**Hand-over after the visit to the spare-parts distributor**

They want a replacement centre stand for 100 to 110 cc underbone motorcycles of about 100 kg, 20,000 a year. Riders use it daily, on paving and on soft ground.

Fixed by the motorcycle:
- The stand swings on the existing greased 17 mm shaft between two frame lugs. It must be 88 mm long there, end play already taken off. Play on the diameter: 0.1 to 0.4 mm along the whole bore.
- Parked, it meets the frame's stop bar 42 mm above and 15 mm behind the shaft axis. The contact may be 60 mm wide.
- The existing return spring (2.5 mm wire, 250 N) hooks on 93 mm right of centre, 159 mm from the shaft axis.
- The existing rubber bumper (neck 14 by 10.5 mm) sits 71 mm left of centre, 48 mm from the axis.

Targets:
- Parked, the shaft is 220 to 270 mm above the ground.
- Feet at least 190 mm apart between centres, and within 1 mm of one plane parallel to the shaft.
- Nothing beyond 230 mm left or 150 mm right of centre.
- Each foot puts 13 cm² on the ground.
- Normally 700 N rests on the stand. It must stay up facing down a 1 in 10 slope, yet release with a 200 N forward push without its feet sliding (friction 0.3).
- No permanent bend under 2,000 N, with the ground dragging the feet forward at 400 N.
- A foot lever on the left: 40 mm of straight, level tread, at least 140 mm from centre and 25 mm clear of the ground when parked. It takes 700 N anywhere.
- Mass under 1.5 kg.
- Bright, to match the motorcycle's trim, and free of rust after two salted winters.

The maker is a general motorcycle-hardware firm. It has presses, laser cutting, machining, tube and wire forming and welding, and suppliers for castings, forgings, mouldings, plating and paint.

## Design

## What the weight does to the stand

Three load cases follow from the brief.

- **Parked:** 700 N on the stand. Facing down a 1 in 10 slope, a 1,000 N motorcycle pulls forward with about 100 N.
- **Dropped onto the stop:** 2,000 N down and 400 N of drag, so 1,000 N and 200 N a foot.
- **Trodden on:** 700 N at the end of the lever, which also twists the leg that carries it.

## How far the feet stand ahead of the shaft

With the feet ahead of the shaft, the weight itself presses the stand against the frame's stop, and no latch is needed. To release it, the motorcycle must tip over the front edge of the soles, 11 mm ahead of the leg centres. The push is load × (lead + 11) / 245.

I choose a lead of 49.1 mm. The push is 700 × 60.1 / 245 = 172 N, which asks for a floor friction of 0.25. About 23 mm of the lead comes from a bend in the legs, and the rest from tilting the soles 6 degrees.

The stop then has to hold 2,000 × 49 + 400 × 245 = 196 N·m. At 44 mm from the shaft that is 4.46 kN.

## Options weighed

| Choice | Option | Result |
|---|---|---|
| Lead of the feet | 0 mm | Releases at 31 N; rolls off on the slope |
| | **49 mm** | Releases at 172 N |
| | 100 mm | Needs 317 N and friction 0.45; the feet slide |
| Leg section | Open channel, 22 × 22 × 2.3 | The lever's 33 N·m of twist gives about 300 MPa of shear; yields |
| | **Round tube, 22 × 2.3** | The same twist gives 26 MPa |
| Stop | Flat 3 mm plate, 47 wide | About 2,100 MPa beside the pivot tube; folds |
| | Flat 8 mm bar, 47 wide | About 290 MPa; holds, but is heavier |
| | **3 mm channel, 47 wide** | About 150 MPa, in one piece with its web |

## An A-frame on an 88 mm barrel

The lugs leave only 88 mm at the top, and the feet must be 190 mm apart. So the legs splay by 20 degrees, from 18 mm either side of centre to 107.5 mm at the soles.

With the brace and the stop plate's web left out of the sum, a leg near its top carries 85 N·m sideways and 90 N·m fore and aft. Together that is 124 N·m, and over the tube's 636 mm³ it gives about 195 MPa. S355 yields at 355 MPa. A brace 79 mm below the shaft ties the legs against spreading. If the leg tops were hinges it would pull 1,000 × 89.5 / 79 = 1.1 kN.

Pivot tube and legs are all 22 mm outside, and the upper legs' centre lines meet the pivot axis. One flat plate can therefore lie against all three.

## Leading the stop's blow into the frame

The stop plate is a channel above the pivot tube and a flat web below it. Two cheeks fit round the tube and taper toward the tip, as the bending moment does. The web widens to about 70 mm and is welded to both legs. Between the two the plate narrows to a 22 mm waist, which passes between the beads that join the legs to the pivot tube.

## A lever that takes a boot at its very end

The lever is 14 mm solid bar, so it needs no cap, vent or drain. A gusset on its upper side works in tension. The bar's worst section is where the gusset's contact ends:

- bending, 700 N × 87 mm = 61 N·m, or 225 MPa;
- with 44 N·m of twist, 265 MPa combined.

A 12 mm bar would reach about 360 MPa from bending alone. Without the gusset, the 14 mm bar would reach about 360 MPa at the leg.

## Soles that the motorcycle can roll over

Each sole is 50 × 30 mm flat, and reaches 21 mm inward and 29 mm outward from the leg's centre. With 21 mm on both sides it would put only 10.8 cm² on hard ground. The sums above take the load under the leg; in the middle of the sole it would stand 4 mm farther out, and raise the leg's stress by 2% and the brace's pull by 4%. Its front edge curls up at 5 mm inside radius and returns to the leg as a tail, which props the sole. The curl gives a rounded edge to roll over on release.

## Pieces and how they are made

All pieces are S355, which welds readily and suits plating.

| Piece | Process at 20,000 a year | What it asks of the shape |
|---|---|---|
| Pivot tube | Sawn from 22 × 3 tube, faced, chamfered; bored and reamed after welding | 0.65 mm a side to clean up; bare ends for the drill jig |
| Legs (2) | Tube bent, mitred, hole-sawn, vent drilled | One bend, of 55 mm radius |
| Cross brace | Tube sawn, both saddles hole-sawn, vents drilled | Blunt horns |
| Stop plate | 3 mm strip, progressive die; holes drilled last | Bends of 4.5 mm inside radius; round reliefs at the cheeks |
| Feet (2) | 2.5 mm strip, pierced, blanked, curled | One blank for both hands |
| Foot lever | Bar cut, chamfered, bent, hole-sawn | Bend radius twice the diameter |
| Gusset | 2.5 mm strip, blanked | Round tips |
| Bumper tab | 3 mm strip, compound die | 6.5 mm of metal round the hole |
| Spring hook | 3 mm strip, progressive die | Bend of 6 mm inside radius |

The frame is MAG-welded, polished, and plated with 25 µm of nickel and a chrome flash. Each closed tube has two 4 mm holes, for welding gas and plating liquor. In the legs, the second is the hole in the sole.

Only stock and the plating are bought. Shaft, washer, split pin, spring and bumper stay with the motorcycle.

## Welding outward from the pivot

1. Clamp the pivot tube as datum. Add the left leg, brace and right leg, and weld all round on alternate sides.
2. Add the stop plate, its tip on a jig block.
3. Add both feet, with the soles on one reference face.
4. Add the lever, gusset, bumper tab and spring hook.
5. Straighten, then bore and ream the pivot right through, so that weld pull doesn't stay in the bore.
6. Polish, plate, drain and gauge.

## Check against the brief

- **Shaft play:** met. The 17.3 mm reamer leaves 0.30 mm in the middle, and the plated mouths have 0.25 mm, within 0.1 to 0.4 mm. A 17.44 mm reamer would leave 0.44 mm in the middle, which is too much.
- **Length on the shaft:** met, 88 mm.
- **Stop, spring and bumper positions:** met as drawn (stop 42 and 15 mm, spring 93 and 159 mm, bumper 71 and 48 mm); the fit is to be tested on the motorcycle.
- **Shaft height:** met, 245 mm, between 220 and 270 mm.
- **Foot spacing:** met, 223 mm between the middles of the soles, for at least 190 mm.
- **Soles in one plane:** to be tested on welded frames.
- **Reach:** met, 204 mm left and 137 mm right; the limits are 230 and 150 mm.
- **Sole area:** met on hard ground, with 13.2 cm² flat for 13 cm²: the 10.8 cm² of a 42 mm sole, and 8 × 30 mm more on the outside. The curl brings it to 16.4 cm² in plan once the foot sinks in.
- **Slope and release:** open, as the sums leave out the spring's pull: 172 N against the slope's 100 N and the 200 N limit; friction needed 0.25. Each mm between the spring's line and the shaft axis shifts the push by 250 / 245, or 1 N, so that line must be measured on the motorcycle and the lead set to suit.
- **Proof load:** to be tested. The plain sections stay near 200 MPa or below, but I estimate a local peak of about 240 MPa at the cheeks' edges. The vents and the soles' overhang also need the test. All 2,000 N on one foot would double the leg's 195 MPa to 390 MPa, past yield: the share of the brace and web must be worked out, and the leg's wall thickened if that isn't enough.
- **Tread:** met, 47 mm straight, starting 156 mm from centre, 30 mm clear of the ground; 40, 140 and 25 mm are asked.
- **Lever load:** met in the bar, 265 of 355 MPa with 700 N at its end; the leg and the welds are to be tested.
- **Mass:** met, 1.24 kg as drawn, which leaves 0.26 kg under the limit for beads and plating.
- **Finish:** bright as plated; two salted winters are to be tested. Little nickel reaches the insides of the legs and brace, and paving wears it off the soles, so a wax for the tubes, the nickel's layers and renewable pads for the soles must be chosen first.
- **Daily use:** not shown; the fatigue life of the vents, and of the welds at the leg tops and the gusset's end, must be worked out.

Some weak spots stay open. A 1,400 N stamp would bend the lever for good; the distributor must say whether riders stamp that hard, which would call for a thicker bar. The sole's outer rear corner overhangs the leg by 17 mm and can bend on a stone, more easily than a 42 mm sole's would; it needs thicker plate or a rib. The tab's plain blanked root fits the slanting leg loosely, and must be cut to the slant if the weld can't bridge the gap. The stop plate's 9 mm holes end 0.5 mm from its bends, so they must be drilled after bending.

I don't accept a short root on the hook: if it breaks on the road, the stand drops. So the root runs 30 mm along the leg, twice the finger's width. The spring pulls about 10 mm to one side of it, and 250 N × 10 mm = 2.5 N·m of twist gives about 30 MPa of shear; a 15 mm root would have about 60 MPa. The root and its weld have still to be proved in fatigue under the 250 N spring.

The model that follows still has the lead that was set without the spring. Release waits for the spring's line and the lead that suits it, for the hook's fatigue test, and for the sums, choices and tests above.

design.py (build123d, millimetres) builds the pieces and their assembly, and ends with product, the parts list, where each made piece names the folder of its shop programs. Its other words: joins: how the copies of a body hold; order: each copy with the way it comes from, and how far; stands: false if it is held, hung or bolted down; mounted: what a wall, door or bench holds; part_of: the larger machine; yearly: how many are made in a year; spec: the ratings, loads, sizes and flows of such a product.

FILE: design.py
"""Motorcycle centre stand: a MAG-welded, chrome-plated steel A-frame.

Stand axes: origin in the middle of the pivot, x along it, the feet toward -y, the lever toward +z.
Side -1 is the left (lever) side, +1 the right. Outlines are corners (x, y, radius).
"""
from math import asin, atan2, cos, degrees, hypot, radians, sin, tan

from build123d import *


PLATE = 2.5  # thickness of feet and gusset
LUG = 3  # thickness of stop plate, tab and hook, which stand free and take knocks
BEND_R, HOOK_R = 4.5, 6  # inside radii of stop plate and hook
VENT_D = 4  # vents and drains, for welding gas and plating liquor

# Pivot tube
PIVOT_D, PIVOT_L, PIVOT_CHAMFER = 22, 88, 0.5
PIVOT_BORE = 17.3  # reamed right through after welding; leaves 0.30 of play, and 0.25 at the plated mouths

# Legs: splayed straight from the pivot, and bent rearward at the knee
TUBE_D = 22
TUBE_WALL = 2.3
LEG_X, SPLAY = 18, 20
KNEE_Y, KNEE_DROP, KNEE_R = 75, 23.5, 55
SOLE_Y = 246
LEG_VENT_AT = 15
HORN = 5  # a tube is cut square this far from its saddle's axis, so the horns end blunt

# Cross brace
BRACE_Y, BRACE_VENT_X = 79, 25
BRACE_LIFT, BRACE_PLAY, BRACE_SADDLE_D = 0.3, 0.2, 22.5  # the saddles follow and clear the curve of the knees

# Stop plate: channel, web and lip in one stamping
STOP_W, STOP_L = 47, 44
STOP_HOLE_D, STOP_HOLE_X, STOP_HOLE_Y = 9, 11, 33
CHEEK_FROM, CHEEK_WRAP, CHEEK_H, CHEEK_TIP_H = 9, 5, 21.5, 3.5
RELIEF = 2  # a round relief at the root of each cheek
WAIST_W, WAIST_L, WAIST_R = 20, 11, 4  # the plate passes between the legs' welds, clear of their beads
WEB_L, WEB_LAP = 43, 2  # the web reaches just past the middle of each leg
LIP_W, LIP_AT, LIP_L, LIP_ANGLE = 53, 45, 5, 30

# Feet: a sole whose front edge curls back to the leg
SOLE_TILT = 6  # the soles lie flat with the stand 11.5 degrees past upright, on the motorcycle's stop
SOLE_REAR, SOLE_IN, SOLE_OUT = 19, 21, 29  # wider on the outside, for 13 cm² on hard ground
SCALLOP_X, SCALLOP_Y, SCALLOP_SLANT, SCALLOP_R = 6.5, 6, 2.5, 12
CURL_AT, CURL_R, CURL_ANGLE = TUBE_D / 2, 5, 113
CURL_X, TOE_CLIP = 22, 6  # the outer edge draws in at the toe, then runs square through the curl
TAIL_SQUARE, TAIL_W = 8, 20  # the tail keeps its width past the bending die's shoulder, then narrows to the leg
DRAIN_Y = 3

# Foot lever of solid bar, and its gusset; parked, the tread is level and 30 clear of the ground
LEVER_D = 14
LEVER_Y, LEVER_H = 210, 114
LEVER_LEAN, LEVER_RAKE = 22, 5  # outward, and toward the pivot
TREAD_L, LEVER_R, LEVER_CHAMFER = 67, 28, 1
GUSSET_SIDE, GUSSET_CLIP, GUSSET_R = 49, 12, 3

# Bumper tab
TAB_W, TAB_X, TAB_Y, TAB_DROP, TAB_TILT = 27, 71, 44, 18, 68
TAB_HOLE_D, TAB_HOLE_FLATS, TAB_CORNER = 14, 10.5, 1
TAB_L = 32  # from the hole to the root, which is notched round the leg

# Spring hook
HOOK_Y, HOOK_RISE, HOOK_BASE = 161, 30, 3.5
HOOK_W, HOOK_TOP_W, HOOK_H = 15, 10, 16
HOOK_ROOT = 30  # along the leg; the extra length lies toward the foot, where the spring's pull opens the weld
NOTCH_AT, NOTCH_W, NOTCH_DEPTH = 7, 4.5, 4  # faces the foot, against the spring's pull


def leg_axis(side, y):
    """The point of a leg's centre line that lies y from the pivot."""
    return Vector(side * (LEG_X + y * tan(radians(SPLAY))), -y, -KNEE_DROP * min(y / KNEE_Y, 1))


def thigh(side):
    """The direction of a leg above its knee."""
    return (leg_axis(side, KNEE_Y) - leg_axis(side, 0)).normalized()


def shin(side):
    """The direction of a leg below its knee."""
    return (leg_axis(side, SOLE_Y) - leg_axis(side, KNEE_Y)).normalized()


SLOPE = degrees(atan2(KNEE_DROP, KNEE_Y))  # of the thighs, seen along the pivot
KNEE_BACK = KNEE_R * tan(radians(thigh(1).get_angle(shin(1)) / 2))  # from the knee's corner to the ends of its bend


def outline(corners, side=1):
    """A face with rounded corners; side -1 gives the other hand."""
    with BuildSketch(mode=Mode.PRIVATE) as sketch:
        with BuildLine():
            FilletPolyline([(side * x, y) for x, y, _ in corners], radius=[r for *_, r in corners], close=True)
        make_face()
    return sketch.face()


def flange(root, face, angle, radius=BEND_R, thickness=LUG):
    """A bend and the flat beyond it. root lies on the plate's inner face, x along the bend and y outward."""
    axis = Axis(root.from_local_coords((0, 0, radius)), root.x_dir)
    with BuildPart(mode=Mode.PRIVATE) as flat:
        extrude(root * face, amount=thickness, dir=-root.z_dir)
    with BuildPart(mode=Mode.PRIVATE) as bent:
        revolve(flat.faces().sort_by(Axis(root.origin, root.y_dir))[0], axis, angle)
        add(flat.part.rotate(axis, angle))
    return bent.part


def make_pivot_tube():
    with BuildPart() as tube:
        Cylinder(PIVOT_D / 2, PIVOT_L)
        Hole(PIVOT_BORE / 2)
        chamfer(tube.edges().filter_by(GeomType.CIRCLE), PIVOT_CHAMFER)
    return tube.part


def sole_plane(side):
    """The inner face of a sole, at the leg's centre: y toward the curl, z toward the leg."""
    return Plane(leg_axis(side, SOLE_Y), (1, 0, 0), (0, 1, 0)).rotated((-SOLE_TILT, 0, 0))


def leg_vent(side):
    """On the rear face of a thigh, with z pointing out."""
    out = Vector(0, 0, 1).rotate(Axis.X, SLOPE)
    return Plane(leg_axis(side, 0) + thigh(side) * LEG_VENT_AT + out * TUBE_D / 2, (1, 0, 0), out)


def make_leg(side):
    top = leg_axis(side, 0) + thigh(side) * HORN
    with BuildPart() as leg:
        with BuildLine() as path:
            FilletPolyline(top, leg_axis(side, KNEE_Y), leg_axis(side, SOLE_Y + TUBE_D), radius=KNEE_R)
        with BuildSketch(Plane(top, z_dir=thigh(side))):
            Circle(TUBE_D / 2)
            Circle(TUBE_D / 2 - TUBE_WALL, mode=Mode.SUBTRACT)
        sweep(path=path.line)
        split(bisect_by=sole_plane(side))  # mitre for the sole
        with BuildSketch(Plane.YZ):  # saddle for the pivot tube
            Circle(PIVOT_D / 2)
        extrude(amount=PIVOT_L, both=True, mode=Mode.SUBTRACT)
        with Locations(leg_vent(side)):
            Hole(VENT_D / 2, 2 * TUBE_WALL)
    return leg.part


BRACE_AT = Vector(0, -BRACE_Y, BRACE_LIFT - KNEE_DROP)
BRACE_HALF = leg_axis(1, BRACE_Y).X - BRACE_PLAY


def brace_saddle(side):
    """z runs along the leg in the middle of its knee, y along the brace."""
    along = thigh(side) + shin(side)
    return Plane((side * BRACE_HALF, 0, 0), along.cross(Vector(1, 0, 0)), along)


def make_brace():
    with BuildPart() as brace:
        with BuildSketch(Plane.YZ):
            Circle(TUBE_D / 2)
            Circle(TUBE_D / 2 - TUBE_WALL, mode=Mode.SUBTRACT)
        extrude(amount=BRACE_HALF - HORN, both=True)
        for side in (-1, 1):
            with BuildSketch(brace_saddle(side)):
                Circle(BRACE_SADDLE_D / 2)
            extrude(amount=2 * TUBE_D, both=True, mode=Mode.SUBTRACT)
        with Locations(Plane.XZ.offset(TUBE_D / 2)), GridLocations(2 * BRACE_VENT_X, 0, 2, 1):
            Hole(VENT_D / 2, 2 * TUBE_WALL)
    return brace.part


STOP_PLACE = Rot(SLOPE, 0, 0) * Pos(0, 0, -TUBE_D / 2)
FLOOR_X = STOP_W / 2 - LUG - BEND_R
CHEEK_ROOT = Plane((-FLOOR_X, 0, 0), (0, 1, 0), (0, 0, 1))
LIP_ROOT = Plane((0, -LIP_AT, 0), (-1, 0, 0), (0, 0, 1))


def stop_plate_faces():
    """The floor with its web, a cheek, and the lip."""
    r = LUG / 2
    web_top, web_end = (leg_axis(1, y * cos(radians(SLOPE))).X + WEB_LAP for y in (WAIST_L, WEB_L))
    half = [(FLOOR_X, STOP_L, 0), (FLOOR_X, CHEEK_FROM, 0), (FLOOR_X - RELIEF, CHEEK_FROM, RELIEF),
            (WAIST_W / 2, -WAIST_L, WAIST_R), (web_top, -WAIST_L, LUG), (web_end, -WEB_L, 2), (LIP_W / 2, -WEB_L, r), (LIP_W / 2, -LIP_AT, 0)]
    floor = outline(half + [(-x, y, radius) for x, y, radius in reversed(half)])
    with BuildSketch() as cheek:
        add(outline([(STOP_L, 0, 0), (STOP_L, CHEEK_TIP_H, 2), (CHEEK_WRAP, CHEEK_H, 2), (CHEEK_FROM, 0, 0)]))
        with Locations((0, TUBE_D / 2 - BEND_R)):  # seat for the pivot tube
            Circle(PIVOT_D / 2, mode=Mode.SUBTRACT)
    lip = outline([(LIP_W / 2, 0, 0), (LIP_W / 2, LIP_L, r), (-LIP_W / 2, LIP_L, r), (-LIP_W / 2, 0, 0)])
    return floor, cheek.face(), lip


def make_stop_plate():
    """Origin on the inner face, under the middle of the pivot."""
    floor, cheek, lip = stop_plate_faces()
    with BuildPart() as plate:
        extrude(floor, amount=LUG, dir=(0, 0, -1))
        left_cheek = add(flange(CHEEK_ROOT, cheek, 90))
        mirror(left_cheek, Plane.YZ)
        add(flange(LIP_ROOT, lip, LIP_ANGLE))
        with Locations((-STOP_HOLE_X, STOP_HOLE_Y), (STOP_HOLE_X, STOP_HOLE_Y)):
            Hole(STOP_HOLE_D / 2)
    return plate.part


# The curl's axis, and the tail that rises from the curl until it meets the leg
CURL_ROOT = Plane((0, CURL_AT, 0))
CURL_AXIS = sole_plane(1).from_local_coords((0, CURL_AT, CURL_R))
TAIL_RISE = radians(CURL_ANGLE - 90 - SOLE_TILT)
TAIL_L = (-KNEE_DROP - TUBE_D / 2 - CURL_AXIS.Z + CURL_R * cos(TAIL_RISE)) / sin(TAIL_RISE)
SOLE = [(-SOLE_IN, CURL_AT, 0), (-SOLE_IN, -SCALLOP_Y, 4),
        (-SCALLOP_X - SCALLOP_SLANT, -SCALLOP_Y - SCALLOP_SLANT, SCALLOP_R), (-SCALLOP_X, -SOLE_REAR, 2),
        (SOLE_OUT, -SOLE_REAR, 3), (SOLE_OUT, CURL_AT - TOE_CLIP, 4), (CURL_X, CURL_AT, 0)]
TAIL = [(CURL_X, 0, 0), (CURL_X, TAIL_SQUARE, 3), (TAIL_W - SOLE_IN, TAIL_L, 3), (-SOLE_IN, TAIL_L, 2), (-SOLE_IN, 0, 0)]


def make_foot(side):
    """Origin on the inner face, under the middle of the leg."""
    with BuildPart() as foot:
        with BuildSketch():
            add(outline(SOLE))
            with Locations((0, DRAIN_Y)):
                Circle(VENT_D / 2, mode=Mode.SUBTRACT)
        extrude(amount=PLATE, dir=(0, 0, -1))
        add(flange(CURL_ROOT, outline(TAIL), CURL_ANGLE, CURL_R, PLATE))
        if side < 0:
            mirror(about=Plane.YZ, mode=Mode.REPLACE)
    return foot.part


LEVER_AT = leg_axis(-1, LEVER_Y)
STEM = Vector(0, 0, 1).rotate(Axis.X, -LEVER_RAKE).rotate(Axis.Y, -LEVER_LEAN)
TREAD = Vector(-1, 0, 0)


def make_lever():
    """Origin on the centre line of the left leg."""
    knee = STEM * LEVER_H
    with BuildPart() as lever:
        with BuildLine() as path:
            FilletPolyline((0, 0, 0), knee, knee + TREAD * TREAD_L, radius=LEVER_R)
        with BuildSketch(Plane((0, 0, 0), z_dir=STEM)):
            Circle(LEVER_D / 2)
        sweep(path=path.line)
        chamfer(lever.faces().sort_by(Axis.X)[0].edges(), LEVER_CHAMFER)
        with BuildSketch(Plane((0, 0, 0), z_dir=shin(-1))):  # saddle for the leg
            Circle(TUBE_D / 2)
        extrude(amount=TUBE_D, both=True, mode=Mode.SUBTRACT)
    return lever.part


GUSSET_HALF = radians(STEM.get_angle(-shin(-1))) / 2
GUSSET_AT = LEVER_AT + (STEM * TUBE_D - shin(-1) * LEVER_D) / (2 * sin(2 * GUSSET_HALF))
GUSSET_PLANE = Plane(GUSSET_AT, STEM - shin(-1), STEM.cross(shin(-1)))
GUSSET = [(d * cos(GUSSET_HALF), way * d * sin(GUSSET_HALF), r)
          for d, way, r in ((GUSSET_CLIP, -1, PLATE), (GUSSET_SIDE, -1, GUSSET_R), (GUSSET_SIDE, 1, GUSSET_R), (GUSSET_CLIP, 1, PLATE))]


def make_gusset():
    """Origin in the corner between leg and lever, x midway between them."""
    with BuildPart() as gusset:
        with BuildSketch():
            add(outline(GUSSET))
        extrude(amount=PLATE / 2, both=True)
    return gusset.part


TAB_PLANE = Plane((-TAB_X, -TAB_Y, -TAB_DROP)).rotated((TAB_TILT, 0, 0))


def make_tab():
    """Origin in the middle of the hole, x toward the leg."""
    leg = Axis(leg_axis(-1, 0), thigh(-1)).located(TAB_PLANE.location.inverse())
    slant = leg.direction
    with BuildPart() as tab:
        with BuildSketch() as lug:
            Circle(TAB_W / 2)
            Rectangle(TAB_L, TAB_W, align=(Align.MIN, Align.CENTER))
            for z in (0, -LUG):  # the leg's section at each face
                with Locations(leg.intersect(Plane.XY.offset(z)) - (0, 0, z)):
                    Ellipse(TUBE_D / 2 / slant.Z, TUBE_D / 2, rotation=degrees(atan2(slant.Y, slant.X)), mode=Mode.SUBTRACT)
            fillet([*lug.vertices().group_by(Axis.X)[-1], lug.vertices().group_by(Axis.Y)[-1].sort_by(Axis.X)[-1]], TAB_CORNER)
        extrude(amount=-LUG)
        with BuildSketch() as hole:
            Circle(TAB_HOLE_D / 2)
            Rectangle(TAB_HOLE_D, TAB_HOLE_FLATS, mode=Mode.INTERSECT)
            fillet(hole.vertices().filter_by(lambda v: abs(v.Y) > 1), TAB_CORNER)
        extrude(amount=-LUG, mode=Mode.SUBTRACT)
    return tab.part


HOOK_PLACE = Plane(leg_axis(1, HOOK_Y), shin(1), (0, 0, 1)).location * Rot(HOOK_RISE, 0, 0) * Pos(0, TUBE_D / 2 + HOOK_BASE, LUG / 2)
FINGER = [(HOOK_ROOT - HOOK_W / 2, 0, 0),
          (HOOK_ROOT - HOOK_W / 2, NOTCH_AT - NOTCH_W / 2, 3), (HOOK_W / 2 - NOTCH_DEPTH, NOTCH_AT - NOTCH_W / 2, 2),
          (HOOK_W / 2 - NOTCH_DEPTH, NOTCH_AT + NOTCH_W / 2, 2), (HOOK_W / 2, NOTCH_AT + NOTCH_W / 2, 1.5),
          (HOOK_W / 2, HOOK_H, 3), (HOOK_W / 2 - HOOK_TOP_W, HOOK_H, 3), (-HOOK_W / 2, 0, 0)]


def make_hook():
    """Origin on the inner face where the bend starts; x toward the foot, y away from the leg."""
    with BuildPart() as hook:
        with Locations(((HOOK_ROOT - HOOK_W) / 2, 0, 0)):
            Box(HOOK_ROOT, HOOK_BASE, LUG, align=(Align.CENTER, Align.MAX, Align.MAX))
        add(flange(Plane.XY, outline(FINGER), 90 - HOOK_RISE, HOOK_R))
    return hook.part


REST = leg_axis(1, KNEE_Y) + shin(1) * KNEE_BACK
SPAN = REST - CURL_AXIS
LIE = -atan2(SPAN.Z, SPAN.Y) - asin((CURL_R + PLATE - TUBE_D / 2) / hypot(SPAN.Y, SPAN.Z))
POSE = Pos(0, 0, TUBE_D / 2) * Rot(degrees(LIE), 0, 0) * Pos(0, -REST.Y, -REST.Z)

if __name__ == "__main__":
    assembly = Compound(children=[
        POSE * Rot(0, 90, 0) * make_pivot_tube(),  # Pivot tube-1
        POSE * make_leg(-1),  # Left leg-1
        POSE * make_leg(1),  # Right leg-1
        POSE * Pos(BRACE_AT) * make_brace(),  # Cross brace-1
        POSE * STOP_PLACE * make_stop_plate(),  # Stop plate-1
        POSE * sole_plane(-1).location * make_foot(-1),  # Left foot-1
        POSE * sole_plane(1).location * make_foot(1),  # Right foot-1
        POSE * Pos(LEVER_AT) * make_lever(),  # Foot lever-1
        POSE * GUSSET_PLANE.location * make_gusset(),  # Gusset-1
        POSE * TAB_PLANE.location * make_tab(),  # Bumper tab-1
        POSE * HOOK_PLACE * make_hook(),  # Spring hook-1
    ])

STEEL = "structural steel S355"
PIECES = ["Pivot tube", "Left leg", "Right leg", "Cross brace", "Stop plate", "Left foot", "Right foot",
          "Foot lever", "Gusset", "Bumper tab", "Spring hook"]
# MAG fillets, laid in a jig; their beads are left off
WELDS = {"Pivot tube": ["Left leg", "Right leg", "Stop plate"],  # the legs all round, first; then both cheeks, and the floor between them
         "Left leg": ["Cross brace", "Stop plate", "Left foot", "Foot lever", "Gusset", "Bumper tab"],
         "Right leg": ["Cross brace", "Stop plate", "Right foot", "Spring hook"],
         "Foot lever": ["Gusset"]}

# Loads with the motorcycle parked and the soles flat on the ground
PROOF = 2000  # twice the motorcycle's weight: it drops onto the stop
HAUL = 400  # the ground's drag on the feet while it is pulled back against the stop
RIDER, SPRING, KNOCK = 700, 250, 250  # on the tread, the hook and the tab
SOLES = {hand: Plane(POSE * sole_plane(side).location) for hand, side in (("Left", -1), ("Right", 1))}
UP, AHEAD = SOLES["Left"].z_dir, SOLES["Left"].y_dir
FEET_AHEAD = sole_plane(1).origin.dot(sole_plane(1).y_dir)  # of the pivot; so the weight holds the stop shut
FEET_BELOW = PLATE - sole_plane(1).origin.dot(sole_plane(1).z_dir)
TIPS = [Plane(POSE * STOP_PLACE * Pos(side * (STOP_W - LUG) / 2, STOP_L, BEND_R)) for side in (-1, 1)]
ON_FOOT, ON_TIP = (UP * PROOF + AHEAD * HAUL) / 2, (PROOF * FEET_AHEAD + HAUL * FEET_BELOW) / STOP_L / 2
BUMPER = Plane(POSE * TAB_PLANE.location)
LOADS = [*({"on": f"{hand} foot-1", "newtons": round(ON_FOOT.length), "way": ON_FOOT.normalized(), "at": sole.origin} for hand, sole in SOLES.items()),
         *({"on": "Stop plate-1", "newtons": round(ON_TIP), "way": -tip.z_dir, "at": tip.origin} for tip in TIPS),
         {"on": "Foot lever-1", "newtons": RIDER, "way": -UP, "at": (POSE * Pos(LEVER_AT + STEM * LEVER_H + TREAD * TREAD_L / 2)).position},
         {"on": "Spring hook-1", "newtons": SPRING, "way": [0, 1, 0]},
         {"on": "Bumper tab-1", "newtons": KNOCK, "way": -BUMPER.z_dir, "at": BUMPER.origin}]

product = {
    "name": "Motorcycle centre stand",
    "yearly": 20000,
    "part_of": "motorcycle",
    "stands": False,
    "mounted": ["Pivot tube-1"],
    "pieces": {name: {"folder": name.lower().replace(" ", "_"), "material": STEEL, "finish": "chrome"} for name in PIECES},
    "joins": [[f"{a}-1", f"{b}-1", "weld"] for a, others in WELDS.items() for b in others],
    "spec": {"grams": 1240, "loads": LOADS},
    "order": [
        {"put": ["Pivot tube-1"]},
        {"put": ["Left leg-1"], "from": [0, -1, -0.3], "travel": 30},
        {"put": ["Cross brace-1"], "from": [1, 0, 0], "travel": 30},
        {"put": ["Right leg-1"], "from": [1, 0, 0], "travel": 50},
        {"put": ["Stop plate-1"], "from": [0, 1, -0.3], "travel": 110},
        {"put": ["Left foot-1", "Right foot-1"], "from": [0, -1, 0], "travel": 40},
        {"put": ["Foot lever-1"], "from": [0, 0, 1], "travel": 30},
        {"put": ["Gusset-1"], "from": [0, 1, 1], "travel": 40},
        {"put": ["Bumper tab-1"], "from": [-1, 0, -0.3], "travel": 30},
        {"put": ["Spring hook-1"], "from": [1, 0, 0], "travel": 30},
    ],
}
